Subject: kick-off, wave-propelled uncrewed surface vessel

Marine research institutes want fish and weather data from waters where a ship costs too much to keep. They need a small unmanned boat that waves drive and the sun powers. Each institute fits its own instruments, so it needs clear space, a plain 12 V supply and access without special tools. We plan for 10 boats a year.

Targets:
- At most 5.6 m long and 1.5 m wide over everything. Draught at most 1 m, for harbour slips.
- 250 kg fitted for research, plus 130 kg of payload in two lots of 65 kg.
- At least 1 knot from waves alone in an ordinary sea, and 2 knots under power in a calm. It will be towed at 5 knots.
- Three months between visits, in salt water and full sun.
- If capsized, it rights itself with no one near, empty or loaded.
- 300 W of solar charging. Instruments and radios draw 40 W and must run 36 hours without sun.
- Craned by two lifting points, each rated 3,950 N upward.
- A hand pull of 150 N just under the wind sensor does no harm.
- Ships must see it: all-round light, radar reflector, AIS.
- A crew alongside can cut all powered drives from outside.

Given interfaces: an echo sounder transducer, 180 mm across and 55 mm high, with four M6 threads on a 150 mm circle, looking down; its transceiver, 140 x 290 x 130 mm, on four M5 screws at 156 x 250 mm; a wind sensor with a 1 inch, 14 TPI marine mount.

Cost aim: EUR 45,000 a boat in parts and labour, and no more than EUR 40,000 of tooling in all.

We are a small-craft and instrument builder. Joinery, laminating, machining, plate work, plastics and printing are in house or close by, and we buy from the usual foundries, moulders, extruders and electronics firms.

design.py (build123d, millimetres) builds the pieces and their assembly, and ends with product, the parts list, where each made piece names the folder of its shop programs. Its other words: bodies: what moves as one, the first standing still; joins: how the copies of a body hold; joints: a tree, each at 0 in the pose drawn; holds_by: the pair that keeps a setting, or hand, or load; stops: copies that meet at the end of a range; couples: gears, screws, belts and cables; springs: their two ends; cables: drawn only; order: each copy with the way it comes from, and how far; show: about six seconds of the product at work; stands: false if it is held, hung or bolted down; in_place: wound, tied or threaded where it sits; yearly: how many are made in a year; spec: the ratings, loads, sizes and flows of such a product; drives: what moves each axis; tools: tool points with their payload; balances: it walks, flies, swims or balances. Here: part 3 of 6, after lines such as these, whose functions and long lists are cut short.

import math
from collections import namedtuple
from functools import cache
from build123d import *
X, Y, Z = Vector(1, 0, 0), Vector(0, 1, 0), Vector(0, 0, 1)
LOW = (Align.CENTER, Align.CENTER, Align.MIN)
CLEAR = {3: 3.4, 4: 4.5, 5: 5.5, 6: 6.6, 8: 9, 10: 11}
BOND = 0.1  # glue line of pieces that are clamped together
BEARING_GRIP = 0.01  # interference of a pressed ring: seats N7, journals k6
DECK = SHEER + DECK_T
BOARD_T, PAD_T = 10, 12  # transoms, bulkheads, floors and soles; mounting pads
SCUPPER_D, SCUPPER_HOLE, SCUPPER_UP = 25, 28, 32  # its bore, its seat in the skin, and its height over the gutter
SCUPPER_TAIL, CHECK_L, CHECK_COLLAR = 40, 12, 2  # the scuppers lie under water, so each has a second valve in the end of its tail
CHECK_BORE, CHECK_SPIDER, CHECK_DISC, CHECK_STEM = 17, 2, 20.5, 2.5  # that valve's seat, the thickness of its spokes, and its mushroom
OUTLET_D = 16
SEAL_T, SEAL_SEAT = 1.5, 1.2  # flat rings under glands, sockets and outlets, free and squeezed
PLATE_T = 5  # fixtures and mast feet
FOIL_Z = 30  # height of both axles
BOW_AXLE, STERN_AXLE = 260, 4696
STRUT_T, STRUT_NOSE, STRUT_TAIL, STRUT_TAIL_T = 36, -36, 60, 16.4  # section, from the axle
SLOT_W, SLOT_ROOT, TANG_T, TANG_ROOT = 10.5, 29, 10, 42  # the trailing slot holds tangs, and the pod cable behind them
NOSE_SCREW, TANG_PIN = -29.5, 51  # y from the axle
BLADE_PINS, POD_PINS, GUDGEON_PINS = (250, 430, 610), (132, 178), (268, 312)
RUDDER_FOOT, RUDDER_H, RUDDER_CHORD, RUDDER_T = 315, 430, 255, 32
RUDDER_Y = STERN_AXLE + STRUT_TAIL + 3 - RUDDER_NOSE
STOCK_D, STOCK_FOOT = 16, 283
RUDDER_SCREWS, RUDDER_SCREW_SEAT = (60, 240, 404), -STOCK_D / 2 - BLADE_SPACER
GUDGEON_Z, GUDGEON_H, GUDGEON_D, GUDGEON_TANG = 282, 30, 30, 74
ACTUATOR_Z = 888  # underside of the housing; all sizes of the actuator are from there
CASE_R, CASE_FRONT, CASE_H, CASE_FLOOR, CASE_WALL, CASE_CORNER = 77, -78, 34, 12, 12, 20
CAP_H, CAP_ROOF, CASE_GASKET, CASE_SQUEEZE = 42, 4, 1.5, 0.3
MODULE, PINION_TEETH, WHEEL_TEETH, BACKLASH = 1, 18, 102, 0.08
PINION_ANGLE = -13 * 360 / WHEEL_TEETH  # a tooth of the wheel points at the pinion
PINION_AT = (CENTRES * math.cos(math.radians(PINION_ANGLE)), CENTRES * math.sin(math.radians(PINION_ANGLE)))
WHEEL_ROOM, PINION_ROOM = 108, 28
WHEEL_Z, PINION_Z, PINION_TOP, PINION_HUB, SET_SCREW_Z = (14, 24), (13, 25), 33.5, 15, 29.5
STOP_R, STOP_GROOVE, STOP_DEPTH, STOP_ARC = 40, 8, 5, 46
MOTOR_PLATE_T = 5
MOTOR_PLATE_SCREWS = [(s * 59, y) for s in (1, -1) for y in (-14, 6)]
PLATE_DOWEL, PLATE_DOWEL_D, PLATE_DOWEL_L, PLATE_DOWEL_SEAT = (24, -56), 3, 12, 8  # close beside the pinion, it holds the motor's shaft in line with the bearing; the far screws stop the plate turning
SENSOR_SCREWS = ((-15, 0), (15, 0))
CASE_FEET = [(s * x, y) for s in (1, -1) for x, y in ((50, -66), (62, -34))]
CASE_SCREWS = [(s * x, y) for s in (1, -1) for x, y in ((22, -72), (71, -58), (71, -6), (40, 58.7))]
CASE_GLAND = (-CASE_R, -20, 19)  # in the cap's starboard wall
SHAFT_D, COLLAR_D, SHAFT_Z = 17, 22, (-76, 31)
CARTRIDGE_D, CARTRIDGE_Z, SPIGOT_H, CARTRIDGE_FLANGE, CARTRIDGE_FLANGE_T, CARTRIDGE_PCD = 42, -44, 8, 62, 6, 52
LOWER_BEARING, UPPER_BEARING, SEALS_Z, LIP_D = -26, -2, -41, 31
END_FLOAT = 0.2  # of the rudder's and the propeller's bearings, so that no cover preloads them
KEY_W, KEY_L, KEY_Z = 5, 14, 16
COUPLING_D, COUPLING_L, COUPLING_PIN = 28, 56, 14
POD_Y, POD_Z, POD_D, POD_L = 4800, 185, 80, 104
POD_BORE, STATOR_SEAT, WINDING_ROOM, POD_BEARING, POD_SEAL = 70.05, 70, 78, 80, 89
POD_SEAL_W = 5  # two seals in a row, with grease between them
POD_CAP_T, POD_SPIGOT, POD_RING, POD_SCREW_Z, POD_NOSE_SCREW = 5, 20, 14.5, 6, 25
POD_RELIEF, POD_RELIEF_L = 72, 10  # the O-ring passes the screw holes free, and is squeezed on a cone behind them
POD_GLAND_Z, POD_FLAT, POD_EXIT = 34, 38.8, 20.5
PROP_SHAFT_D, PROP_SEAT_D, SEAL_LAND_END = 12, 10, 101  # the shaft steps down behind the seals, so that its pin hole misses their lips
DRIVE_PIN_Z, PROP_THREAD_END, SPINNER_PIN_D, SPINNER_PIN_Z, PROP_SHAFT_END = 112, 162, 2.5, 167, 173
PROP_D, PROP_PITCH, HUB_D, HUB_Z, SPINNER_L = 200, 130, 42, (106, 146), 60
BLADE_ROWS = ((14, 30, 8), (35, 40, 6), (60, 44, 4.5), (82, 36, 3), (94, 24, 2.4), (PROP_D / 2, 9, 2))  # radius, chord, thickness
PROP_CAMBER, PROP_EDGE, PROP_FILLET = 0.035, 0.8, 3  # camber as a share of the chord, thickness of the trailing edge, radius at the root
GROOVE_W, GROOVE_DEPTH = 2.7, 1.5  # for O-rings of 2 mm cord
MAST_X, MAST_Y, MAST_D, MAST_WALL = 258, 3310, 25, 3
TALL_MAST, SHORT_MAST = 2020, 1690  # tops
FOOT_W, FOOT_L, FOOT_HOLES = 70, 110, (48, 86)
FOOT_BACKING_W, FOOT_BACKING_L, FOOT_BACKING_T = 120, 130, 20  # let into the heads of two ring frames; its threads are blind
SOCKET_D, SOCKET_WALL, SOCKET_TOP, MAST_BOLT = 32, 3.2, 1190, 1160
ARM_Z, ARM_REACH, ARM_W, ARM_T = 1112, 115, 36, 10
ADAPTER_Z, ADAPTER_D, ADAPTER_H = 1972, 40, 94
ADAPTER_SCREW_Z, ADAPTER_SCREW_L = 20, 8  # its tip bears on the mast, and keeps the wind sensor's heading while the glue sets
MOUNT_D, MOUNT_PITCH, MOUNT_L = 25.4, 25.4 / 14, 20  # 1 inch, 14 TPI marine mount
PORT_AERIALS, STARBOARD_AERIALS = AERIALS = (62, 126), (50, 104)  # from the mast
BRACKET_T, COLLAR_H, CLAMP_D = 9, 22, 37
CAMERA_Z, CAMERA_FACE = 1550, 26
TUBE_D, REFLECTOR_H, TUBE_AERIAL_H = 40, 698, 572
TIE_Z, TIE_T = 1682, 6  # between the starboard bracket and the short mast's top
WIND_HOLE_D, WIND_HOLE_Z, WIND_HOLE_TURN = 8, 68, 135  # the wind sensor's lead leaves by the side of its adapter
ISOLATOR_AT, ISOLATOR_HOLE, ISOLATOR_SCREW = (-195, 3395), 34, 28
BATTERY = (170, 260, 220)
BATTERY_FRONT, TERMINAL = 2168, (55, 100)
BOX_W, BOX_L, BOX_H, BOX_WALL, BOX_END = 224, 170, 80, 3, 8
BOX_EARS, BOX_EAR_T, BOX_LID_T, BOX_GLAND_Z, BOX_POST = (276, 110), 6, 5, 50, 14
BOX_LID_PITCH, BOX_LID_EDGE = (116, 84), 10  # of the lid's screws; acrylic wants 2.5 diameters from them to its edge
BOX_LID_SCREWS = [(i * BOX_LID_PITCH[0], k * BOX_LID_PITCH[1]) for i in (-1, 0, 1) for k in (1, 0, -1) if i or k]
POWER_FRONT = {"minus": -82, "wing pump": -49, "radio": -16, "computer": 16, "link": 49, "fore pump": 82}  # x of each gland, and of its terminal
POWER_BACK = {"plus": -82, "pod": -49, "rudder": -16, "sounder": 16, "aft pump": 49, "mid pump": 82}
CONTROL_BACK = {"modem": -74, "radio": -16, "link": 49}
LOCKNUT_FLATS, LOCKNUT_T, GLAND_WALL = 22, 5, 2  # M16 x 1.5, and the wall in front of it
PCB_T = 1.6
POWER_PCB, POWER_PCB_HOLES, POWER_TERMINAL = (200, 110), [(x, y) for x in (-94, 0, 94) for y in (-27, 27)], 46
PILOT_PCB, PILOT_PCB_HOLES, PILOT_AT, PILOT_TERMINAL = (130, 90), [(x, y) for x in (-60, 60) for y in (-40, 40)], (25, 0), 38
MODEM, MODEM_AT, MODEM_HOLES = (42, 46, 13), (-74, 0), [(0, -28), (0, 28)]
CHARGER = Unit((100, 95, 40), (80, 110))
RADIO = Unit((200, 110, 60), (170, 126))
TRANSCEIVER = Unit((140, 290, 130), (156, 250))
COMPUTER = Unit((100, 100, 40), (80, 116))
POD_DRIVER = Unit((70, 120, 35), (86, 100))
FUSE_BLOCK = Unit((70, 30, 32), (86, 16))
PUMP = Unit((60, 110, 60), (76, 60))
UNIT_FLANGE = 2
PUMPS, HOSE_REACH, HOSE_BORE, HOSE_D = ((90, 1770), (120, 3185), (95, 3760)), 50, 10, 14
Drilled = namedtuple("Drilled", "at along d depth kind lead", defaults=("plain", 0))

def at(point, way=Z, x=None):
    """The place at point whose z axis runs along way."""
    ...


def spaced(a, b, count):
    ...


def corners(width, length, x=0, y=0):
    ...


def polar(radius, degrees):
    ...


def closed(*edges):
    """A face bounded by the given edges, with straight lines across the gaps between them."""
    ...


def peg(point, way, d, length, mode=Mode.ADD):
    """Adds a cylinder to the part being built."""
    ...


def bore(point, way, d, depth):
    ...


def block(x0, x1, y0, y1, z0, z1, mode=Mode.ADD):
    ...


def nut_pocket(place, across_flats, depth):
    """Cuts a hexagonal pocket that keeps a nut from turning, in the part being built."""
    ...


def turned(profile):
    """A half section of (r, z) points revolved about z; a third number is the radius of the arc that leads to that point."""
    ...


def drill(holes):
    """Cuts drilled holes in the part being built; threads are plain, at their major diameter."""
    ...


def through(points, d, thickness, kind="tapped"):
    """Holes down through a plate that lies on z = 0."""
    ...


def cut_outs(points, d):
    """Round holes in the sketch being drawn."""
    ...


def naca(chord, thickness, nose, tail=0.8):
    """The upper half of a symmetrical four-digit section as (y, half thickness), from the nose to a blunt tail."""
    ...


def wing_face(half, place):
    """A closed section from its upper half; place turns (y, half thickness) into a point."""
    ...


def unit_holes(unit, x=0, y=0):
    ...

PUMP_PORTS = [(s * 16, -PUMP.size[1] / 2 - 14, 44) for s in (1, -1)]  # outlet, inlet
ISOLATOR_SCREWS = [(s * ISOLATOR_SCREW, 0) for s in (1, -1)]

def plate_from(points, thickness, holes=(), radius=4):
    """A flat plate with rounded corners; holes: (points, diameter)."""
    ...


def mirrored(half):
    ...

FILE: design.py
STOCK_TOP = ACTUATOR_Z + SHAFT_Z[0] - 0.5
STOCK_HOLES = [*(Drilled((0, -STOCK_D / 2, RUDDER_FOOT + z), Y, 6, STOCK_D, "tapped") for z in RUDDER_SCREWS),
               Drilled((STOCK_D / 2, 0, ACTUATOR_Z + SHAFT_Z[0] - COUPLING_PIN), -X, 5, STOCK_D)]


def make_rudder_stock():
    with BuildPart() as stock:
        peg((0, 0, STOCK_FOOT), Z, STOCK_D, STOCK_TOP - STOCK_FOOT)
        drill(STOCK_HOLES)
    return stock.part


GUDGEON_HOLES = [Drilled((TANG_T / 2, TANG_PIN, z), -X, 5, TANG_T) for z in GUDGEON_PINS]


def make_gudgeon():
    """The flooded lower bearing of the stock, drawn on the stern strut."""
    foot, axis = GUDGEON_Z - FOIL_Z, RUDDER_Y - STERN_AXLE
    with BuildPart() as gudgeon:
        peg((0, axis, foot), Z, GUDGEON_D, GUDGEON_H)
        block(-STRUT_TAIL_T / 2 - 2, STRUT_TAIL_T / 2 + 2, STRUT_TAIL + 0.2, axis, foot, foot + GUDGEON_H)
        block(-TANG_T / 2, TANG_T / 2, TANG_ROOT, STRUT_TAIL + 0.2, foot, foot + GUDGEON_TANG)
        bore((0, axis, foot), Z, STOCK_D + 0.4, GUDGEON_H)
        drill(GUDGEON_HOLES)
    return gudgeon.part


# ================================================================ rudder actuator
ACTUATOR = Pos(0, RUDDER_Y, ACTUATOR_Z)
CARTRIDGE_SCREWS = [polar(CARTRIDGE_PCD / 2, a) for a in (45, 135, 225, 315)]
PINION_BEARING_Z, LIP_Z = CASE_FLOOR - 5, SPIGOT_H + END_FLOAT


def case_outline(inset=0.0):
    r = CASE_R - inset
    with BuildSketch() as outline:
        with BuildLine():
            FilletPolyline((r, 0), (r, CASE_FRONT + inset), (-r, CASE_FRONT + inset), (-r, 0), radius=CASE_CORNER - inset)
            ThreePointArc((-r, 0), (0, r), (r, 0))
        make_face()
    return outline.sketch


def gear_room():
    with BuildSketch() as room:
        Circle(WHEEL_ROOM / 2)
        with Locations(PINION_AT):
            Circle(PINION_ROOM / 2)
    return room.sketch


def stop_groove():
    with BuildSketch() as groove:
        SlotArc(Edge.make_three_point_arc(*(polar(STOP_R, 90 + s * STOP_ARC) for s in (-1, 0, 1))), STOP_GROOVE)
    return groove.sketch


CASE_TOP_HOLES = [Drilled((x, y, CASE_H), -Z, d, depth, "blind") for points, d, depth in ((CASE_SCREWS, 5, 14), (MOTOR_PLATE_SCREWS, 4, 10)) for x, y in points]
CASE_BOTTOM_HOLES = [Drilled((x, y, 0), Z, d, depth, "blind") for points, d, depth in ((CASE_FEET, 6, 13), (CARTRIDGE_SCREWS, 4, 7.5)) for x, y in points]
CASE_DOWEL_HOLE = Drilled((*PLATE_DOWEL, CASE_H), -Z, PLATE_DOWEL_D - 0.02, PLATE_DOWEL_SEAT + 2, "stopped")


def make_actuator_case():
    with BuildPart() as case:
        extrude(case_outline(), amount=CASE_H)
        extrude(gear_room().moved(Pos(0, 0, CASE_FLOOR)), amount=CASE_H, mode=Mode.SUBTRACT)
        extrude(stop_groove().moved(Pos(0, 0, CASE_FLOOR - STOP_DEPTH)), amount=STOP_DEPTH, mode=Mode.SUBTRACT)
        add(turned([(0, 0), (CARTRIDGE_D / 2 + 1, 0), (CARTRIDGE_D / 2, 1), (CARTRIDGE_D / 2, LIP_Z), (LIP_D / 2, LIP_Z), (LIP_D / 2, CASE_FLOOR), (0, CASE_FLOOR)]), mode=Mode.SUBTRACT)
        bore((*PINION_AT, CASE_FLOOR), -Z, 16 - BEARING_GRIP, 5)  # bearing 688
        bore((*PINION_AT, CASE_FLOOR), -Z, 13, 6)
        drill([*CASE_TOP_HOLES, *CASE_BOTTOM_HOLES, CASE_DOWEL_HOLE])
    return case.part


CAP_GLAND_HOLE = [Drilled(CASE_GLAND, X, 16, CASE_WALL, "tapped")]


def make_actuator_cap():
    with BuildPart() as cap:
        extrude(case_outline(), amount=CAP_H)
        chamfer(cap.edges().group_by(Axis.Z)[-1], 1)
        extrude(case_outline(CASE_WALL), amount=CAP_H - CAP_ROOF, mode=Mode.SUBTRACT)
        drill(through(CASE_SCREWS, CLEAR[5], CAP_H, "plain") + CAP_GLAND_HOLE)
    return cap.part


def make_actuator_gasket():
    with BuildPart() as gasket:
        with BuildSketch():
            add(case_outline())
            add(case_outline(CASE_WALL), mode=Mode.SUBTRACT)
            cut_outs(CASE_SCREWS, CLEAR[5])
        extrude(amount=CASE_GASKET)
    return gasket.part


WORM_HOLES = [(x, y) for x in (-35, 13) for y in (-15, 15)]  # worm gear motor 58 x 40
MOTOR_SCREWS = [(PINION_AT[0] + x, PINION_AT[1] + y) for x, y in WORM_HOLES]
MOTOR_PLATE_HOLES = [*(Drilled((x, y, 0), Z, 4, MOTOR_PLATE_T, "sunk") for x, y in MOTOR_SCREWS), *through(SENSOR_SCREWS, 3, MOTOR_PLATE_T),
                     *through(MOTOR_PLATE_SCREWS, CLEAR[4], MOTOR_PLATE_T, "plain"),
                     Drilled((*PLATE_DOWEL, 0), Z, PLATE_DOWEL_D + 0.02, MOTOR_PLATE_T, "reamed", 0.5)]


def make_motor_plate():
    with BuildPart() as plate:
        with BuildSketch():
            add(case_outline(CASE_WALL + 0.5))
            with Locations((0, 16)):
                Rectangle(2 * CASE_R, CASE_R, align=(Align.CENTER, Align.MIN), mode=Mode.SUBTRACT)
            cut_outs([PINION_AT], 14)
            cut_outs([(0, 0)], 12.5)
        extrude(amount=MOTOR_PLATE_T)
        drill(MOTOR_PLATE_HOLES)
    return plate.part


CARTRIDGE_RING = 2.5  # lower side of the O-ring's groove
CARTRIDGE_OUTSIDE = [(CARTRIDGE_D / 2 - 1, CARTRIDGE_Z), (CARTRIDGE_D / 2, CARTRIDGE_Z + 1), (CARTRIDGE_D / 2, -CARTRIDGE_FLANGE_T), (CARTRIDGE_FLANGE / 2, -CARTRIDGE_FLANGE_T),
                     (CARTRIDGE_FLANGE / 2, 0), (CARTRIDGE_D / 2 - 0.02, 0), (CARTRIDGE_D / 2 - 0.02, SPIGOT_H - 0.8), (CARTRIDGE_D / 2 - 0.6, SPIGOT_H - 0.2)]
CARTRIDGE_INSIDE = [(18, SPIGOT_H - 0.2), (17.5 - BEARING_GRIP / 2, SPIGOT_H - 0.7), (17.5 - BEARING_GRIP / 2, LOWER_BEARING), (15.4, LOWER_BEARING), (15, LOWER_BEARING - 1), (15, SEALS_Z), (11, SEALS_Z), (11, CARTRIDGE_Z)]  # bearings 6003, seals 17 x 30
CARTRIDGE_HOLES = [Drilled((x, y, 0), -Z, CLEAR[4], CARTRIDGE_FLANGE_T) for x, y in CARTRIDGE_SCREWS]


def groove(root, z, width=GROOVE_W):
    """Cuts a ring groove in the part being built."""
    add(turned([(root, z), (root + 3, z), (root + 3, z + width), (root, z + width)]), mode=Mode.SUBTRACT)


def make_bearing_cartridge():
    with BuildPart() as cartridge:
        add(turned(CARTRIDGE_OUTSIDE + CARTRIDGE_INSIDE))
        groove(CARTRIDGE_D / 2 - GROOVE_DEPTH, CARTRIDGE_RING)
        drill(CARTRIDGE_HOLES)
    return cartridge.part


COUPLING_TOP, JOURNAL = SHAFT_Z[0] + COUPLING_L / 2, (SHAFT_D + BEARING_GRIP) / 2
SHAFT_OUTSIDE = [(STOCK_D / 2 - 1, SHAFT_Z[0]), (STOCK_D / 2 - 0.01, SHAFT_Z[0] + 1), (STOCK_D / 2 - 0.01, COUPLING_TOP), (SHAFT_D / 2, COUPLING_TOP + 2), (SHAFT_D / 2, LOWER_BEARING - 1),
                 (JOURNAL, LOWER_BEARING), (JOURNAL, LOWER_BEARING + 10), (COLLAR_D / 2, LOWER_BEARING + 10), (COLLAR_D / 2, UPPER_BEARING), (JOURNAL, UPPER_BEARING), (JOURNAL, UPPER_BEARING + 9),
                 (SHAFT_D / 2, UPPER_BEARING + 10), (SHAFT_D / 2, SHAFT_Z[1] - 1), (SHAFT_D / 2 - 1, SHAFT_Z[1])]
SHAFT_HOLES = [Drilled((STOCK_D / 2, 0, SHAFT_Z[0] + COUPLING_PIN), -X, 5, STOCK_D)]
CLIP_ROOT, CLIP_GROOVE = 8.1, 1.1  # DIN 471, 17 x 1
KEY_FLOOR = SHAFT_D / 2 - 3  # DIN 6885
MAGNET = (6.1, 3)


def make_output_shaft():
    with BuildPart() as shaft:
        add(turned([(0, SHAFT_Z[0]), *SHAFT_OUTSIDE, (0, SHAFT_Z[1])]))
        groove(CLIP_ROOT, WHEEL_Z[1], CLIP_GROOVE)
        bore((0, 0, SHAFT_Z[1]), -Z, *MAGNET)
        with BuildSketch(Plane.YZ.offset(KEY_FLOOR)):
            with Locations((0, KEY_Z)):
                SlotOverall(KEY_L + 0.2, KEY_W, rotation=90)
        extrude(amount=5, mode=Mode.SUBTRACT)
        drill(SHAFT_HOLES)
    return shaft.part


COUPLING_HOLES = [Drilled((COUPLING_D / 2, 0, s * COUPLING_PIN), -X, 5, COUPLING_D) for s in (1, -1)]
COUPLING_BORE = STOCK_D / 2 + 0.015
COUPLING_OUTSIDE = [(COUPLING_D / 2 - 1, -COUPLING_L / 2), (COUPLING_D / 2, 1 - COUPLING_L / 2), (COUPLING_D / 2, COUPLING_L / 2 - 1), (COUPLING_D / 2 - 1, COUPLING_L / 2)]


def make_coupling():
    end = COUPLING_L / 2
    with BuildPart() as sleeve:
        add(turned([*COUPLING_OUTSIDE, (COUPLING_BORE + 0.5, end), (COUPLING_BORE, end - 0.5), (COUPLING_BORE, 0.5 - end), (COUPLING_BORE + 0.5, -end)]))
        drill(COUPLING_HOLES)
    return sleeve.part


def gear_face(teeth):
    """Involute teeth, 20 degrees, with a tooth on +x."""
    pitch = MODULE * teeth / 2
    base, root, tip = pitch * math.cos(math.radians(20)), pitch - 1.25 * MODULE, pitch + MODULE
    roll = lambda r: math.sqrt(max(r * r / base ** 2 - 1, 0)) - math.acos(min(base / r, 1))
    half = lambda r: math.degrees((math.pi * MODULE / 2 - BACKLASH) / 2 / pitch + roll(pitch) - roll(r))
    start, edges = max(base, root), []
    for k in range(teeth):
        rising, falling = ([polar(r, 360 * k / teeth + s * half(r)) for r in (start, (start + tip) / 2, tip)] for s in (-1, 1))
        flanks = [Edge.make_three_point_arc(*rising), Edge.make_three_point_arc(*falling[::-1])]
        if start > root:
            flanks = [Edge.make_line(polar(root, 360 * k / teeth - half(start)), rising[0]), *flanks, Edge.make_line(falling[0], polar(root, 360 * k / teeth + half(start)))]
        edges += flanks
    return closed(*edges)


WHEEL_BORE = SHAFT_D / 2 + 0.01
PINION_TURN = PINION_ANGLE + 180 + 180 / PINION_TEETH
WHEEL_PIN = (0, STOP_R)
WHEEL_HOLES = [Drilled((*WHEEL_PIN, WHEEL_Z[1]), -Z, 5.98, WHEEL_Z[1] - WHEEL_Z[0], "reamed")]
KEYWAY_TO = SHAFT_D / 2 + 2.3


def make_rudder_wheel():
    with BuildPart() as wheel:
        with BuildSketch(Plane.XY.offset(WHEEL_Z[0])):
            add(gear_face(WHEEL_TEETH))
        extrude(amount=WHEEL_Z[1] - WHEEL_Z[0])
        peg((0, 0, SPIGOT_H), Z, COLLAR_D + 4, WHEEL_Z[0] - SPIGOT_H)
        chamfer(wheel.edges().group_by(Axis.Z)[0], 2)
        add(turned([(0, SPIGOT_H), (WHEEL_BORE + 0.5, SPIGOT_H), (WHEEL_BORE, SPIGOT_H + 0.5), (WHEEL_BORE, WHEEL_Z[1]), (0, WHEEL_Z[1])]), mode=Mode.SUBTRACT)
        block(0, KEYWAY_TO, -KEY_W / 2, KEY_W / 2, SPIGOT_H, WHEEL_Z[1], Mode.SUBTRACT)
        drill(WHEEL_HOLES)
    return wheel.part


PINION_OUTSIDE = [(3.6, PINION_BEARING_Z), (4, PINION_BEARING_Z + 0.4), (4, CASE_FLOOR), (5, CASE_FLOOR), (5, PINION_Z[0])]
PINION_PILOT = Drilled((0, 0, PINION_TOP), -Z, 6, 14, "stopped")  # with room for the broach's chips
PINION_BORE, PINION_FLAT, PINION_BORE_L = 8.02, 3.01, 10  # fits the motor's 8 mm shaft, 7 across its flat
PINION_HOLES = [Drilled((PINION_HUB / 2, 0, SET_SCREW_Z), -X, 4, PINION_HUB / 2 - 3, "tapped")]


def pinion_bore():
    with BuildSketch() as section:
        Circle(PINION_BORE / 2)
        split(bisect_by=Plane.YZ.offset(PINION_FLAT), keep=Keep.BOTTOM)
    return section.sketch


def make_rudder_pinion():
    """The D-shaped bore takes the torque, and the set screw its play. Its lower end runs in a bearing, which takes the tooth load off the motor's shaft."""
    with BuildPart() as pinion:
        with BuildSketch(Plane.XY.offset(PINION_Z[0])):
            add(gear_face(PINION_TEETH))
        extrude(amount=PINION_Z[1] - PINION_Z[0])
        add(turned([(0, PINION_BEARING_Z), *PINION_OUTSIDE, (0, PINION_Z[0])]))
        peg((0, 0, PINION_Z[1]), Z, PINION_HUB, PINION_TOP - PINION_Z[1])
        extrude(pinion_bore().moved(Pos(0, 0, PINION_TOP)), amount=-PINION_BORE_L, mode=Mode.SUBTRACT)
        drill([PINION_PILOT, *PINION_HOLES])
    return pinion.part


# ================================================================ propulsion pod: z runs aft and y down
POD = at((0, POD_Y, POD_Z), Y, X)
POD_R = POD_D / 2
POD_SCREW_WAYS = [Vector(*polar(1, a), 0) for a in (45, 135, 225, 315)]
POD_OUTSIDE = [(POD_R, 0), (POD_R, 66), (HUB_D / 2, POD_L, -48)]
POD_SEAT = 14 - BEARING_GRIP / 2
POD_SEALS_END = POD_SEAL + 2 * POD_SEAL_W
POD_INSIDE = [(POD_RELIEF / 2 + 0.5, 0), (POD_RELIEF / 2, 0.5), (POD_RELIEF / 2, POD_RELIEF_L), (POD_BORE / 2, POD_RELIEF_L + 3), (POD_BORE / 2, STATOR_SEAT), (34, STATOR_SEAT), (34, WINDING_ROOM - 1),
              (33, WINDING_ROOM), (14.5, WINDING_ROOM), (POD_SEAT, WINDING_ROOM + 0.5), (POD_SEAT, POD_BEARING + 8), (11.5, POD_BEARING + 8), (11, POD_SEAL), (11, POD_SEALS_END),
              (POD_EXIT / 2, POD_SEALS_END), (POD_EXIT / 2, POD_L)]  # stator, bearing 6001, seals 12 x 22
POD_GLAND_HOLE = Drilled((0, -POD_FLAT, POD_GLAND_Z), Y, 12, POD_FLAT - 33, "tapped")
POD_HOLES = [Drilled(way * POD_R + Z * POD_SCREW_Z, -way, 4, 5, "sunk") for way in POD_SCREW_WAYS]
POD_FLAT_L = 22


def make_pod_housing():
    with BuildPart() as housing:
        add(turned(POD_OUTSIDE + POD_INSIDE[::-1]))
        block(-20, 20, -POD_R - 1, -POD_FLAT, POD_GLAND_Z - POD_FLAT_L / 2, POD_GLAND_Z + POD_FLAT_L / 2, Mode.SUBTRACT)
        drill([POD_GLAND_HOLE, *POD_HOLES])
    return housing.part


POD_CAP_R, POD_CAP_STEP = POD_BORE / 2 - 0.04, POD_RELIEF / 2 - 0.06
POD_CAP_OUTSIDE = [(POD_R, -POD_CAP_T), (POD_R, 0), (POD_CAP_STEP, 0), (POD_CAP_STEP, POD_RELIEF_L - 0.5), (POD_CAP_R, POD_RELIEF_L + 0.5), (POD_CAP_R, POD_SPIGOT - 1), (POD_CAP_R - 1, POD_SPIGOT)]
POD_CAP_INSIDE = [(14.5, POD_SPIGOT), (POD_SEAT, POD_SPIGOT - 0.5), (POD_SEAT, POD_SPIGOT - 8), (11, POD_SPIGOT - 8), (11, POD_SPIGOT - 10)]  # bearing 6001
POD_NOSE_SCREWS = [(s * POD_NOSE_SCREW, 0) for s in (1, -1)]
POD_CAP_HOLES = [*(Drilled(way * POD_CAP_STEP + Z * POD_SCREW_Z, -way, 4, 10, "blind") for way in POD_SCREW_WAYS), *(Drilled((x, y, -POD_CAP_T), Z, 5, 12, "blind") for x, y in POD_NOSE_SCREWS)]


def make_pod_cap():
    with BuildPart() as cap:
        add(turned([(0, -POD_CAP_T), *POD_CAP_OUTSIDE, *POD_CAP_INSIDE, (0, POD_CAP_INSIDE[-1][1])]))
        groove(POD_BORE / 2 - GROOVE_DEPTH, POD_RING)
        drill(POD_CAP_HOLES)
    return cap.part


NOSE_SEAT = -POD_CAP_T - 10
POD_NOSE_HOLES = [Drilled((TANG_T / 2, POD_Z - FOIL_Z - z, STERN_AXLE + TANG_PIN - POD_Y), -X, 5, TANG_T) for z in POD_PINS]


def make_pod_nose():
    """Fairs the pod into the strut, and carries it by a tang in the trailing slot."""
    tail, root = STERN_AXLE + STRUT_TAIL - POD_Y + 0.2, STERN_AXLE + TANG_ROOT - POD_Y
    with BuildPart() as nose:
        add(turned([(0, tail), (14, tail), (POD_R, -POD_CAP_T, -46), (0, -POD_CAP_T)]))
        block(-TANG_T / 2, TANG_T / 2, -35, 35, root, -POD_CAP_T - 1)
        for x, y in POD_NOSE_SCREWS:
            bore((x, y, -POD_CAP_T), -Z, CLEAR[5], 10)
            bore((x, y, NOSE_SEAT), -Z, 11, 40)
        drill(POD_NOSE_HOLES)
    return nose.part


ROTOR_Z = (STATOR_SEAT - 20, STATOR_SEAT + 2)
PROP_THREAD = (HUB_Z[1] - 1, PROP_THREAD_END)
SEAL_LAND = [(PROP_SHAFT_D / 2, POD_BEARING - END_FLOAT), (PROP_SHAFT_D / 2, SEAL_LAND_END)]
PROP_SHAFT_OUTSIDE = [(5.5, POD_SPIGOT - 8), (6, POD_SPIGOT - 7.5), (6, POD_SPIGOT), (8, POD_SPIGOT), (8, ROTOR_Z[0] - 3), (22, ROTOR_Z[0] - 3), (22, ROTOR_Z[0]), (19.98, ROTOR_Z[0]), (19.98, ROTOR_Z[1] - 0.5),
                      (19.48, ROTOR_Z[1]), (8, ROTOR_Z[1]), (8, POD_BEARING - END_FLOAT), *SEAL_LAND, (PROP_SEAT_D / 2, SEAL_LAND_END + 3), (PROP_SEAT_D / 2, HUB_Z[1] - 5), (4, HUB_Z[1] - 3),
                      (4, PROP_THREAD_END - 1), (3, PROP_THREAD_END), (3, PROP_SHAFT_END - 0.5), (2.5, PROP_SHAFT_END)]
PROP_SHAFT_HOLES = [Drilled((0, PROP_SEAT_D / 2, DRIVE_PIN_Z), -Y, 4, PROP_SEAT_D), Drilled((0, 3, SPINNER_PIN_Z), -Y, SPINNER_PIN_D, 6)]


def make_propeller_shaft():
    with BuildPart() as shaft:
        add(turned([(0, PROP_SHAFT_OUTSIDE[0][1]), *PROP_SHAFT_OUTSIDE, (0, PROP_SHAFT_END)]))
        drill(PROP_SHAFT_HOLES)
    return shaft.part


def propeller_section(r, chord, thickness):
    """A foil section at its pitch angle, with its nose and its cambered back toward the bow."""
    angle = math.degrees(math.atan(PROP_PITCH / (2 * math.pi * r)))
    plane = Plane((r, 0, sum(HUB_Z) / 2), x_dir=(0, *polar(1, 180 - angle)), z_dir=X)
    rise = lambda y: PROP_CAMBER * chord * (1 - (2 * y / chord) ** 2)
    return wing_face(naca(chord, thickness, -chord / 2, PROP_EDGE / 2), lambda y, t: plane.from_local_coords((y, t + rise(y), 0)))


def make_propeller():
    """Two left-handed blades of constant pitch, so that running ahead tightens the spinner; the slot in the hub takes the drive pin."""
    with BuildPart() as blade:
        loft([propeller_section(*row) for row in BLADE_ROWS])
    with BuildPart() as propeller:
        peg((0, 0, HUB_Z[0]), Z, HUB_D, HUB_Z[1] - HUB_Z[0])
        with PolarLocations(0, 2):
            add(blade.part)
        fillet(propeller.edges(Select.NEW), PROP_FILLET)
        bore((0, 0, HUB_Z[0]), Z, PROP_SEAT_D + 0.2, HUB_Z[1] - HUB_Z[0])
        block(-2.1, 2.1, -13, 13, HUB_Z[0], DRIVE_PIN_Z + 2, Mode.SUBTRACT)
    return propeller.part


SPINNER_OUTSIDE = [(HUB_D / 2, HUB_Z[1]), (HUB_D / 2, HUB_Z[1] + 6), (1.5, HUB_Z[1] + SPINNER_L, -130)]
SPINNER_THREAD = Drilled((0, 0, HUB_Z[1]), Z, 8, 18, "blind")
SPINNER_CORE = Drilled((0, 0, HUB_Z[1]), Z, 6.8, PROP_SHAFT_END + 2 - HUB_Z[1], "stopped")
SPINNER_HOLES = [Drilled((0, s * (HUB_D / 2 - 2), SPINNER_PIN_Z), Y * -s, SPINNER_PIN_D, HUB_D / 2 - 4) for s in (1, -1)]


def make_spinner():
    """The propeller's nut, of acetal, which doesn't corrode on the shaft. It is run up by hand until its hole meets the shaft's, and pinned."""
    with BuildPart() as spinner:
        add(turned([(0, HUB_Z[1]), *SPINNER_OUTSIDE, (0, HUB_Z[1] + SPINNER_L)]))
        drill([SPINNER_THREAD, SPINNER_CORE, *SPINNER_HOLES])
    return spinner.part


# ================================================================ masts
FOOT_TOP = DECK + PLATE_T
ARM_TOP = ARM_Z + ARM_T


def make_foot_plate():
    return plate_from(mirrored([(FOOT_W / 2, -FOOT_L / 2), (FOOT_W / 2, FOOT_L / 2)]), PLATE_T, [(corners(*FOOT_HOLES), CLEAR[6])], radius=8)


FOOT_BACKING_HOLES = [Drilled((x, y, FOOT_BACKING_T), -Z, 6, 12.5, "blind") for x, y in corners(*FOOT_HOLES)]


def make_foot_backing():
    with BuildPart() as backing:
        with BuildSketch():
            RectangleRounded(FOOT_BACKING_W, FOOT_BACKING_L, 1)
        extrude(amount=FOOT_BACKING_T)
        drill(FOOT_BACKING_HOLES)
    return backing.part


def cross_hole(d):
    return [Drilled((d / 2, 0, MAST_BOLT - FOOT_TOP), -X, CLEAR[5], d)]


def tube(d, wall, top):
    """An upright tube on the foot plate, cross-drilled for the mast bolt."""
    with BuildPart() as part:
        peg((0, 0, 0), Z, d, top - FOOT_TOP)
        bore((0, 0, 0), Z, d - 2 * wall, top - FOOT_TOP)
        drill(cross_hole(d))
    return part.part


def make_foot_socket():
    return tube(SOCKET_D, SOCKET_WALL, SOCKET_TOP)


def make_tall_mast():
    return tube(MAST_D, MAST_WALL, TALL_MAST)


def make_short_mast():
    return tube(MAST_D, MAST_WALL, SHORT_MAST)


def make_foot_arm():
    """Reaches aft from the socket and carries a white tube."""
    with BuildPart() as arm:
        with BuildSketch():
            Polygon(*mirrored([(14, 5), (ARM_W / 2, ARM_REACH)]), align=None)
            with Locations((0, ARM_REACH)):
                Circle(ARM_W / 2)
            cut_outs([(0, 0)], SOCKET_D + 0.2)
            cut_outs([(0, ARM_REACH)], CLEAR[10])
        extrude(amount=ARM_T)
    return arm.part


def make_foot_gusset():
    root = SOCKET_D / 2 + 0.05
    return plate_from([(root, FOOT_TOP), (FOOT_L / 2 - 5, FOOT_TOP), (root + 22, ARM_Z), (root, ARM_Z)], PLATE_T, radius=0)


ADAPTER_DEPTH = TALL_MAST - ADAPTER_Z
ADAPTER_OUTSIDE = [(ADAPTER_D / 2 - 5, 0), (ADAPTER_D / 2, 12), (ADAPTER_D / 2, ADAPTER_H), (MOUNT_D / 2, ADAPTER_H), (MOUNT_D / 2, ADAPTER_H + MOUNT_L - 1.5), (MOUNT_D / 2 - 1.5, ADAPTER_H + MOUNT_L)]
ADAPTER_INSIDE = [(MAST_D / 2 + 0.6, 0), (MAST_D / 2 + 0.05, 0.6), (MAST_D / 2 + 0.05, ADAPTER_DEPTH), (8, ADAPTER_DEPTH), (8, ADAPTER_H + MOUNT_L)]


MOUNT_RELIEF = (MOUNT_D / 2 - 1.4, ADAPTER_H, 3)  # root radius, start and width of the thread's run-out
WIND_WAY = Vector(*polar(1, WIND_HOLE_TURN))
ADAPTER_HOLES = [Drilled(WIND_WAY * (ADAPTER_D / 2) + Z * WIND_HOLE_Z, -WIND_WAY, WIND_HOLE_D, ADAPTER_D / 2 - 5),
                 Drilled(Vector(ADAPTER_D / 2, 0, ADAPTER_SCREW_Z), -X, 5, (ADAPTER_D - MAST_D) / 2 + 0.5, "tapped")]


def make_sensor_adapter():
    with BuildPart() as adapter:
        add(turned(ADAPTER_OUTSIDE + ADAPTER_INSIDE[::-1]))
        groove(*MOUNT_RELIEF)
        drill(ADAPTER_HOLES)
    return adapter.part


CLAMP_SCREW = (7, CLAMP_D / 2 + 4)  # x of the head's seat, and y
CLAMP_NUT = at((-9, CLAMP_SCREW[1], -COLLAR_H / 2), -X, Z)


def mast_clamp():
    """Adds a slit collar, its top on z = 0 and its ears aft, to the part being built."""
    peg((0, 0, 0), -Z, CLAMP_D, COLLAR_H)
    block(-12, CLAMP_SCREW[0], 0, CLAMP_SCREW[1] + 6, -COLLAR_H, 0)
    bore((0, 0, 20), -Z, MAST_D + 0.1, 60)
    block(-1, 1, 0, CLAMP_D, -COLLAR_H, 0, Mode.SUBTRACT)
    bore(CLAMP_NUT.position, X, CLEAR[4], 20)
    nut_pocket(CLAMP_NUT, 7, 4)


def aerial_bracket(aerials):
    with BuildPart() as bracket:
        with BuildSketch():
            Polygon(*mirrored([(12, -aerials[1]), (CLAMP_D / 2 - 1, 0)]), align=None)
            with Locations((0, -aerials[1])):
                Circle(12)
        extrude(amount=-BRACKET_T)
        with BuildSketch(Plane.YZ):
            Polygon((0, -1), (-40, -1), (-40, -BRACKET_T), (-14, 1 - COLLAR_H), (0, 1 - COLLAR_H), align=None)
        extrude(amount=3, both=True)
        mast_clamp()
        for y in aerials:
            bore((0, -y, 0), -Z, 8.4, BRACKET_T)
    return bracket.part


def make_port_bracket():
    return aerial_bracket(PORT_AERIALS)


def make_starboard_bracket():
    return aerial_bracket(STARBOARD_AERIALS)


def make_camera_bracket():
    with BuildPart() as bracket:
        block(-13, 13, -CAMERA_FACE, 0, -COLLAR_H, 0)
        mast_clamp()
        bore((0, -CAMERA_FACE, -COLLAR_H / 2), Y, 9, 12)  # insert M8
    return bracket.part


def make_reflector_tie():
    with BuildPart() as tie:
        with BuildSketch():
            for y, d in ((0, MAST_D), (ARM_REACH, TUBE_D)):
                with Locations((0, y)):
                    Circle(d / 2 + 5)
            Rectangle(16, ARM_REACH, align=(Align.CENTER, Align.MIN))
            cut_outs([(0, 0)], MAST_D + 0.3)
            cut_outs([(0, ARM_REACH)], TUBE_D + 0.3)
        extrude(amount=TIE_T)
    return tie.part


# ================================================================ sealed boxes and boards
BOX_GASKET, BOX_SQUEEZE, BOX_COLLAR = 3, 1, 8  # closed-cell foam; the lid is clamped on a collar round each screw
BOX_LID_Z = BOX_H + BOX_GASKET - BOX_SQUEEZE
PILOT_POSTS = [(x + PILOT_AT[0], y + PILOT_AT[1]) for x, y in PILOT_PCB_HOLES]
MODEM_POSTS = [(x + MODEM_AT[0], y + MODEM_AT[1]) for x, y in MODEM_HOLES]


def gland_places(front, back):
    return [at((x, s * BOX_L / 2, BOX_GLAND_Z), Y * s, X) for s, row in ((-1, front), (1, back)) for x in row.values()]


def box_rim():
    RectangleRounded(*(2 * (pitch + BOX_LID_EDGE) for pitch in BOX_LID_PITCH), 8)


def box_room(mode=Mode.ADD):
    RectangleRounded(BOX_W - 2 * BOX_WALL, BOX_L - 2 * BOX_END, 5, mode=mode)

def box_holes(posts):
    """Drilled after sintering, at the pitch of board and lid: seats for inserts M3 and M4."""
    return [Drilled((x, y, z), -Z, d, depth, "stopped") for points, z, d, depth in ((posts, BOX_POST, 4, 9), (BOX_LID_SCREWS, BOX_LID_Z, 5, 13)) for x, y in points]


def sealed_box(posts, glands):
    with BuildPart() as box:
        with BuildSketch():
            RectangleRounded(BOX_W, BOX_L, 6)
        extrude(amount=BOX_H)
        with BuildSketch(Plane.XY.offset(BOX_H)):
            box_rim()
        extrude(amount=-16)
        with BuildSketch():
            with GridLocations(0, BOX_EARS[1], 1, 2):
                SlotCenterToCenter(BOX_EARS[0], 20)
            with Locations(*corners(*BOX_EARS)):
                SlotCenterToCenter(1.5, CLEAR[5], mode=Mode.SUBTRACT)  # sintering strays by 0.3%
        extrude(amount=BOX_EAR_T)
        with BuildSketch(Plane.XY.offset(BOX_WALL)):
            box_room()
        extrude(amount=BOX_H, mode=Mode.SUBTRACT)
        for x, y in posts:
            peg((x, y, 1), Z, 9, BOX_POST - 1)
        for x, y in BOX_LID_SCREWS:
            peg((x, y, BOX_H), Z, BOX_COLLAR, BOX_LID_Z - BOX_H)
        drill(box_holes(posts))
        for place in glands:
            bore(place.position, -place.z_axis.direction, 16.2, BOX_END)
            nut_pocket(place * Pos(0, 0, -BOX_END), LOCKNUT_FLATS, BOX_END - GLAND_WALL)
    return box.part


def make_power_box():
    return sealed_box(POWER_PCB_HOLES, gland_places(POWER_FRONT, POWER_BACK))


def make_control_box():
    return sealed_box(PILOT_POSTS + MODEM_POSTS, gland_places({}, CONTROL_BACK))


def make_box_gasket():
    with BuildPart() as gasket:
        with BuildSketch():
            box_rim()
            box_room(Mode.SUBTRACT)
            cut_outs(BOX_LID_SCREWS, BOX_COLLAR + 0.4)
        extrude(amount=BOX_GASKET)
    return gasket.part


def make_box_lid():
    with BuildPart() as lid:
        with BuildSketch():
            box_rim()
            cut_outs(BOX_LID_SCREWS, CLEAR[4])
        extrude(amount=BOX_LID_T)
    return lid.part


def bare_board(size, holes):
    with BuildPart() as board:
        with BuildSketch():
            Rectangle(*size)
            cut_outs(holes, 3.2)
        extrude(amount=PCB_T)
    return board.part


def make_power_board():
    return bare_board(POWER_PCB, POWER_PCB_HOLES)


def make_autopilot_board():
    return bare_board(PILOT_PCB, PILOT_PCB_HOLES)


# ================================================================ bought units
def make_wind_sensor():
    """Four ultrasonic heads between a dish and a roof on four posts."""
    with BuildPart() as sensor:
        add(turned([(MOUNT_D / 2, 0), (23, 0), (25, 70), (30, 80), (63, 86), (63, 93), (0, 96), (0, MOUNT_L + 1), (MOUNT_D / 2, MOUNT_L + 1)]))
        add(turned([(0, 148), (63, 148), (63, 153), (40, 158), (0, 160)]))
        for a in (0, 90, 180, 270):
            peg((*polar(59, a + 45), 90), Z, 5, 60)
            peg((*polar(38, a), 90), Z, 20, 28)
    return sensor.part


def stud(d, length):
    return [(0, -length), (d / 2, -length), (d / 2, 0)]


def make_long_whip():
    return turned([*stud(8, 14), (6, 0), (6, 14), (4, 18), (3.5, 142), (0, 142)])


def make_short_whip():
    return turned([*stud(8, 14), (5.5, 0), (5.5, 38), (3.5, 42), (3, 108), (0, 108)])


def make_stub_aerial():
    return turned([*stud(8, 14), (9, 0), (8, 42), (5, 46), (0, 46)])


MAST_PLUG_T, POSITION_AERIAL_D = 3, 24


def make_position_aerial():
    r = POSITION_AERIAL_D / 2
    return turned([*stud(8, 10), (r, 0), (r, 10), (r - 1, 30), (r - 4, 34), (0, 34)])


def white_tube(height, neck):
    """A sealed radome on a narrower neck with an M10 socket."""
    r = TUBE_D / 2
    return [(0, 20), (5, 20), (5, 0), (15, 0), (15, neck - 4), (r, neck), (r, height)]


def make_reflector_tube():
    return turned([*white_tube(REFLECTOR_H, 42), (0, REFLECTOR_H)])


def make_light_base():
    return turned([(0, 0), (19, 0), (19, 46), (11, 58), (11, 84), (17, 90), (0, 90)])


def make_light_lens():
    return turned([(0, 0), (20, 0), (20, 20), (10, 34, -16), (0, 34)])


def make_tube_aerial():
    r, h = TUBE_D / 2, TUBE_AERIAL_H
    return turned([*white_tube(h - 16, 14), (r + 1.5, h - 16), (r + 1.5, h - 3), (r - 2, h), (0, h)])


CAMERA_BODY = at((0, -14, 40), (0, -0.06, 1), X)  # the camera looks along z, with y up


def make_camera():
    with BuildPart() as camera:
        add(turned([*stud(8, 8), (25, 0), (25, 8), (12, 14), (0, 14)]))
        peg((0, 0, 8), (0, -0.35, 1), 20, 42)
        add(turned([(0, 0), (16, 0), (31, 34, -48), (31, 128), (0, 128)]).moved(CAMERA_BODY))
        with Locations(CAMERA_BODY):
            with BuildPart(mode=Mode.PRIVATE) as hood:
                add(turned([(30, 60), (33, 60), (33, 142), (30, 142)]))
                block(-40, 40, -40, 4, 50, 150, Mode.SUBTRACT)
                block(-3, 3, 20, 40, 70, 120, Mode.SUBTRACT)  # the slot by which the hood slides
            add(hood.part)
    return camera.part


def make_camera_window():
    return turned([(0, 128), (28, 128), (27, 133), (0, 134)])


def make_mast_plug():
    r = MAST_D / 2
    return turned([(4, -20), (r - MAST_WALL - 0.5, -20), (r - MAST_WALL + 0.02, -18), (r - MAST_WALL + 0.02, 0), (r, 0), (r, MAST_PLUG_T), (4, MAST_PLUG_T)])


ISOLATOR_STUDS = [(s * 9, 0, -50) for s in (1, -1)]


KEY_STEM, KEY_BARB = 14, 18  # the key's bayonet


def make_isolator():
    with BuildPart() as body:
        with BuildSketch():
            SlotOverall(2 * ISOLATOR_SCREW + 16, 42)
            cut_outs(ISOLATOR_SCREWS, CLEAR[4])
        extrude(amount=4)
        peg((0, 0, -36), Z, ISOLATOR_HOLE - 1, 36)
        peg((0, 0, 4), Z, 24, 12)
        bore((0, 0, 2), Z, KEY_BARB + 0.4, 4)
        bore((0, 0, 2), Z, KEY_STEM + 0.2, 14)
        for point in ISOLATOR_STUDS:
            peg(point, Z, 8, 14)
    return body.part


def make_isolator_key():
    with BuildPart() as key:
        peg((0, 0, 2), Z, KEY_BARB, 3.9)
        peg((0, 0, 2), Z, KEY_STEM, 24)
        block(-22, 22, -4, 4, 24, 40)
        fillet(key.edges().filter_by(Axis.Y).group_by(Axis.Z)[-1], 6)
    return key.part


def make_battery():
    w, l, h = BATTERY
    with BuildPart() as battery:
        with BuildSketch():
            RectangleRounded(w, l, 6)
        extrude(amount=h)
        fillet(battery.edges().group_by(Axis.Z)[-1], 3)
        for s in (1, -1):
            peg((TERMINAL[0], s * TERMINAL[1], h), Z, 16, 8)  # M6 terminal posts
    return battery.part


def flanged_case(unit):
    """A rounded case on its fixing flange."""
    (w, l, h), (across_x, across_y) = unit
    with BuildPart() as case:
        with BuildSketch():
            RectangleRounded(w, l, 5)
        extrude(amount=h)
        with BuildSketch():
            RectangleRounded(max(w, across_x + 14), max(l, across_y + 14), 5)
            cut_outs(unit_holes(unit), CLEAR[5])
        extrude(amount=UNIT_FLANGE)
    return case.part


CHARGER_PORTS = [(x, CHARGER.size[1] / 2 + 8, 24) for x in (-24, 0, 24)]  # panel in, battery in, battery out
RADIO_PORTS = [(x, RADIO.size[1] / 2 + 8, z) for z in (46, 20) for x in (-66, -33, 0, 33, 66)]
TRANSCEIVER_PORTS = [(x, -TRANSCEIVER.size[1] / 2 - 8, 90) for x in (-40, 0, 40)]  # transducer, Ethernet, supply
COMPUTER_PORTS = [(x, 30, COMPUTER.size[2] + 8) for x in spaced(-40, 40, 6)]  # whip, camera, whip, radio set, Ethernet, supply
POD_DRIVER_PORTS = [(0, s * (POD_DRIVER.size[1] / 2 + 8), 20) for s in (-1, 1)]
FUSE_PORTS = [(s * 22, 0, FUSE_BLOCK.size[2] + 8) for s in (1, -1)]
PUMP_LEAD = (0, 30, PUMP.size[2] + 4)


def with_ports(unit, ports, d=12):
    """A bought case with a socket, stud or spigot that ends at each port."""
    with BuildPart() as case:
        add(flanged_case(unit))
        for x, y, z in ports:
            peg((x, y, z), -Z if z > unit.size[2] else Y * -math.copysign(1, y), d, 16)
    return case.part


def make_charger():
    return with_ports(CHARGER, CHARGER_PORTS)


def make_radio():
    return with_ports(RADIO, RADIO_PORTS)


def make_transceiver():
    return with_ports(TRANSCEIVER, TRANSCEIVER_PORTS, 20)


def make_computer():
    return with_ports(COMPUTER, COMPUTER_PORTS)


def make_pod_driver():
    return with_ports(POD_DRIVER, POD_DRIVER_PORTS, 16)


def make_fuse_block():
    return with_ports(FUSE_BLOCK, FUSE_PORTS, 8)


def make_bilge_pump():
    return with_ports(PUMP, [*PUMP_PORTS, PUMP_LEAD], HOSE_BORE)


def make_modem():
    w, l, h = MODEM
    with BuildPart() as modem:
        Box(w, l, h, align=LOW)
        with BuildSketch():
            RectangleRounded(w, l + 20, 3)
            cut_outs(MODEM_HOLES, CLEAR[3])
        extrude(amount=PCB_T)
    return modem.part


OUTLET_L = 34


def make_skin_gasket():
    return ring(OUTLET_D + 0.2, 27, 0, SEAL_T)


def make_skin_fitting():
    r = OUTLET_D / 2
    tail = HOSE_BORE / 2
    return turned([(tail - 1.5, 3), (11, 3), (14, 1), (14, 0), (r, 0), (r, -16), (tail, -16), (tail, 6 - OUTLET_L), (tail + 0.7, 6 - OUTLET_L), (tail - 0.5, -OUTLET_L), (tail - 1.5, -OUTLET_L)])


TAIL_L = 30


def make_hose_tail():
    r = HOSE_BORE / 2
    with BuildPart() as tail:
        add(turned([*stud(16, BOARD_T + SEAL_SEAT), (r, 1), (r, TAIL_L - 6), (r + 0.7, TAIL_L - 6), (r - 0.5, TAIL_L), (0, TAIL_L)]))
        hexagon(LOCKNUT_FLATS, 0, LOCKNUT_T)
        bore((0, 0, TAIL_L), -Z, HOSE_BORE - 3, 2 * TAIL_L)
    return tail.part


def make_scupper():
    """A flange with a tail through the skin; its rubber flap lets air and water out, but not in."""
    r, spigot = SCUPPER_D / 2, (SCUPPER_HOLE - BOND) / 2
    return turned([(r, -SCUPPER_TAIL), (spigot, -SCUPPER_TAIL), (spigot, 0), (r + 14, 0), (r + 14, 2), (r + 7, 5), (r + 5, 5), (r + 5, 2.5), (r + 4, 2.5), (r + 4, 4), (0, 4), (0, 2.5), (r, 2.5)])


def make_check_valve():
    """A seat with three spokes, cemented into a scupper's tail up to its collar; the collar passes the hole in the skin."""
    r, spigot, collar = CHECK_BORE / 2, (SCUPPER_D - BOND) / 2, (SCUPPER_HOLE - BOND) / 2
    with BuildPart() as seat:
        add(turned([(r, -CHECK_COLLAR), (collar - 0.5, -CHECK_COLLAR), (collar, 0.5 - CHECK_COLLAR), (collar, 0), (spigot, 0), (spigot, CHECK_L - 0.5), (spigot - 0.5, CHECK_L), (r, CHECK_L)]))
        with BuildSketch(Plane.XY.offset(CHECK_L)):
            Circle(CHECK_STEM)
            with PolarLocations(0, 3):
                Rectangle(r + 1, 1.5, align=(Align.MIN, Align.CENTER))
            Circle(CHECK_STEM / 2, mode=Mode.SUBTRACT)
        extrude(amount=-CHECK_SPIDER)
    return seat.part


def make_check_disc():
    """The mushroom lies shut on its seat in any attitude, and the sea presses it tighter. Its stem buttons into the spokes' hub, so it is renewed from outside, past the lifted flap."""
    r, stem = CHECK_DISC / 2, CHECK_STEM / 2
    return turned([(0, -CHECK_SPIDER - 3), (stem - 0.5, -CHECK_SPIDER - 3), (stem + 0.5, -CHECK_SPIDER), (stem, -CHECK_SPIDER), (stem, 0), (r, 0), (r, 0.4), (stem, 1), (0, 1)])


def make_angle_sensor():
    with BuildPart() as sensor:
        with BuildSketch():
            SlotOverall(40, 20)
            cut_outs(SENSOR_SCREWS, CLEAR[3])
        extrude(amount=2)
        peg((0, 0, 0), Z, 20, 12)
        peg((0, 0, 0), -Z, 12, MOTOR_PLATE_T + 1)
    return sensor.part


WORM_GEAR_MOTOR_BOX_L = 58  # gearbox length
WORM_GEAR_MOTOR_BOX_W = 40  # gearbox width
WORM_GEAR_MOTOR_BOX_H = 33  # gearbox height
WORM_GEAR_MOTOR_END = 18  # from the shaft to the gearbox's far end
WORM_GEAR_MOTOR_MOTOR = 31.5  # motor diameter
WORM_GEAR_MOTOR_MOTOR_L = 52  # motor length
WORM_GEAR_MOTOR_SHAFT = 8  # output shaft's diameter
WORM_GEAR_MOTOR_OUT = 15  # shaft beyond the mounting face
WORM_GEAR_MOTOR_FLAT = 7  # shaft across its flat
WORM_GEAR_MOTOR_FLAT_L = 12  # length of the flat
WORM_GEAR_MOTOR_BACK = 0  # shaft beyond the other side (0 = one shaft end)
WORM_GEAR_MOTOR_BOSS = 13  # diameter of the bush round the shaft
WORM_GEAR_MOTOR_BOSS_H = 1  # height of that bush
WORM_GEAR_MOTOR_HX = 48  # fixing holes, along the gearbox
WORM_GEAR_MOTOR_HY = 30  # fixing holes, across
WORM_GEAR_MOTOR_SCREW = 4  # fixing thread, metric coarse
WORM_GEAR_MOTOR_DEEP = 6  # depth of the thread


def make_worm_gear_motor_gearbox():
    mid = WORM_GEAR_MOTOR_END - WORM_GEAR_MOTOR_BOX_L / 2
    with BuildPart() as gearbox:
        with Locations((mid, 0, -WORM_GEAR_MOTOR_BOX_H / 2)):
            Box(WORM_GEAR_MOTOR_BOX_L, WORM_GEAR_MOTOR_BOX_W, WORM_GEAR_MOTOR_BOX_H)
        fillet(gearbox.edges().filter_by(Axis.Z), 3)
        with BuildSketch(Plane.XY.offset(-2)):
            with Locations((mid, 0)):
                RectangleRounded(WORM_GEAR_MOTOR_BOX_L, WORM_GEAR_MOTOR_BOX_W, 3)
                RectangleRounded(WORM_GEAR_MOTOR_BOX_L - 0.8, WORM_GEAR_MOTOR_BOX_W - 0.8, 2.6, mode=Mode.SUBTRACT)
        extrude(amount=-0.4, mode=Mode.SUBTRACT)  # the joint under the cover plate
        with Locations((0, 0, WORM_GEAR_MOTOR_BOSS_H / 2)):
            Cylinder(WORM_GEAR_MOTOR_BOSS / 2, WORM_GEAR_MOTOR_BOSS_H)
        with Locations((0, 0, -WORM_GEAR_MOTOR_BOX_H / 2)):
            Cylinder(WORM_GEAR_MOTOR_SHAFT / 2 + 0.05, 2 * WORM_GEAR_MOTOR_BOX_H, mode=Mode.SUBTRACT)
        with Locations(*[(mid + x * WORM_GEAR_MOTOR_HX / 2, y * WORM_GEAR_MOTOR_HY / 2, -WORM_GEAR_MOTOR_DEEP / 2) for x in (-1, 1) for y in (-1, 1)]):
            Cylinder(WORM_GEAR_MOTOR_SCREW / 2, WORM_GEAR_MOTOR_DEEP, mode=Mode.SUBTRACT)
    return gearbox.part


def make_worm_gear_motor_motor():
    back = WORM_GEAR_MOTOR_END - WORM_GEAR_MOTOR_BOX_L - WORM_GEAR_MOTOR_MOTOR_L
    with BuildPart() as motor:
        with Locations(Location((back + WORM_GEAR_MOTOR_MOTOR_L / 2, 0, -WORM_GEAR_MOTOR_BOX_H / 2), (0, 90, 0))):
            Cylinder(WORM_GEAR_MOTOR_MOTOR / 2, WORM_GEAR_MOTOR_MOTOR_L)
        fillet(motor.faces().sort_by(Axis.X)[0].edges(), 1.5)
        with Locations(Location((back - 1.2, 0, -WORM_GEAR_MOTOR_BOX_H / 2), (0, 90, 0))):
            Cylinder(WORM_GEAR_MOTOR_MOTOR * 0.2, 2.4)  # the rear bearing
    return motor.part


def make_worm_gear_motor_tags():
    back = WORM_GEAR_MOTOR_END - WORM_GEAR_MOTOR_BOX_L - WORM_GEAR_MOTOR_MOTOR_L
    with BuildPart() as tags:
        with Locations((back - 4, WORM_GEAR_MOTOR_MOTOR * 0.33, -WORM_GEAR_MOTOR_BOX_H / 2), (back - 4, -WORM_GEAR_MOTOR_MOTOR * 0.33, -WORM_GEAR_MOTOR_BOX_H / 2)):
            Box(8, 0.5, 2.8)
            Cylinder(0.6, 3, rotation=(90, 0, 0), mode=Mode.SUBTRACT)
    return tags.part


def make_worm_gear_motor_shaft():
    with BuildPart() as shaft:
        with Locations((0, 0, (WORM_GEAR_MOTOR_OUT - WORM_GEAR_MOTOR_BOX_H - WORM_GEAR_MOTOR_BACK) / 2)):
            Cylinder(WORM_GEAR_MOTOR_SHAFT / 2, WORM_GEAR_MOTOR_OUT + WORM_GEAR_MOTOR_BOX_H + WORM_GEAR_MOTOR_BACK)
        chamfer(shaft.edges().filter_by(GeomType.CIRCLE), 0.4)
        with Locations((WORM_GEAR_MOTOR_FLAT, 0, WORM_GEAR_MOTOR_OUT - WORM_GEAR_MOTOR_FLAT_L / 2)):
            Box(WORM_GEAR_MOTOR_SHAFT, WORM_GEAR_MOTOR_SHAFT, WORM_GEAR_MOTOR_FLAT_L, mode=Mode.SUBTRACT)
        if WORM_GEAR_MOTOR_BACK:
            with Locations((WORM_GEAR_MOTOR_FLAT, 0, WORM_GEAR_MOTOR_FLAT_L / 2 - WORM_GEAR_MOTOR_BOX_H - WORM_GEAR_MOTOR_BACK)):
                Box(WORM_GEAR_MOTOR_SHAFT, WORM_GEAR_MOTOR_SHAFT, WORM_GEAR_MOTOR_FLAT_L, mode=Mode.SUBTRACT)
    return shaft.part


FRAMELESS_MOTOR_OD = 70  # stator's outer diameter
FRAMELESS_MOTOR_STACK = 18  # length of the lamination stack
FRAMELESS_MOTOR_LEN = 28  # stator's length over both end windings
FRAMELESS_MOTOR_GAP_D = 51  # stator's inner diameter
FRAMELESS_MOTOR_GAP = 0.6  # air gap between rotor and stator
FRAMELESS_MOTOR_BORE = 40  # rotor's bore
FRAMELESS_MOTOR_RIM = 2  # bare rim on the stack's end faces, outside the windings
FRAMELESS_MOTOR_SLOTS = 18  # stator slots
FRAMELESS_MOTOR_POLES = 20  # rotor poles
FRAMELESS_MOTOR_HALL = 3  # Hall sensors, hung from a board over the upper windings down to the rotor's magnets; 0 if none
FRAMELESS_MOTOR_BOARD = 2.5  # height that the sensor board adds at +z
FRAMELESS_MOTOR_WIRE = 1.8  # phase lead's outer diameter


def make_frameless_motor_stack():
    with BuildPart() as stack:
        with Locations((0, 0, FRAMELESS_MOTOR_STACK / 2)):
            Cylinder(FRAMELESS_MOTOR_OD / 2, FRAMELESS_MOTOR_STACK)
            Cylinder(FRAMELESS_MOTOR_GAP_D / 2, FRAMELESS_MOTOR_STACK, mode=Mode.SUBTRACT)
        with Locations((0, 0, FRAMELESS_MOTOR_STACK / 2)):
            with PolarLocations(FRAMELESS_MOTOR_GAP_D / 2, FRAMELESS_MOTOR_SLOTS):
                Box(2.4, 1.2, FRAMELESS_MOTOR_STACK, mode=Mode.SUBTRACT)  # slot mouths between the teeth
    return stack.part


def make_frameless_motor_windings():
    tall = (FRAMELESS_MOTOR_LEN - FRAMELESS_MOTOR_STACK) / 2
    outer, inner = FRAMELESS_MOTOR_OD / 2 - FRAMELESS_MOTOR_RIM, FRAMELESS_MOTOR_GAP_D / 2 + 1.3
    with BuildPart() as windings:
        for z in (-tall / 2, FRAMELESS_MOTOR_STACK + tall / 2):
            with Locations((0, 0, z)):
                Cylinder(outer, tall)
                Cylinder(inner, tall, mode=Mode.SUBTRACT)
        ends = windings.edges().filter_by(GeomType.CIRCLE).group_by(Axis.Z)
        chamfer(ends[0] + ends[-1], tall * 0.3)
        for z in (-tall, FRAMELESS_MOTOR_STACK + tall):
            with Locations((0, 0, z)):
                with PolarLocations((outer + inner) / 2, FRAMELESS_MOTOR_SLOTS):
                    Box(outer - inner + 2, 0.5 + FRAMELESS_MOTOR_OD / 150, tall * 1.5, mode=Mode.SUBTRACT)  # between the coils
    return windings.part


def make_frameless_motor_rotor():
    outer = FRAMELESS_MOTOR_GAP_D / 2 - FRAMELESS_MOTOR_GAP
    with BuildPart() as rotor:
        with Locations((0, 0, FRAMELESS_MOTOR_STACK / 2)):
            Cylinder(outer, FRAMELESS_MOTOR_STACK + 4)  # the magnets stand 2 mm out at each end
            Cylinder(FRAMELESS_MOTOR_BORE / 2, FRAMELESS_MOTOR_STACK + 4, mode=Mode.SUBTRACT)
            with PolarLocations(outer, FRAMELESS_MOTOR_POLES):
                Box((outer - FRAMELESS_MOTOR_BORE / 2) * 1.1, 0.5, FRAMELESS_MOTOR_STACK + 4, mode=Mode.SUBTRACT)  # between the magnets
    return rotor.part
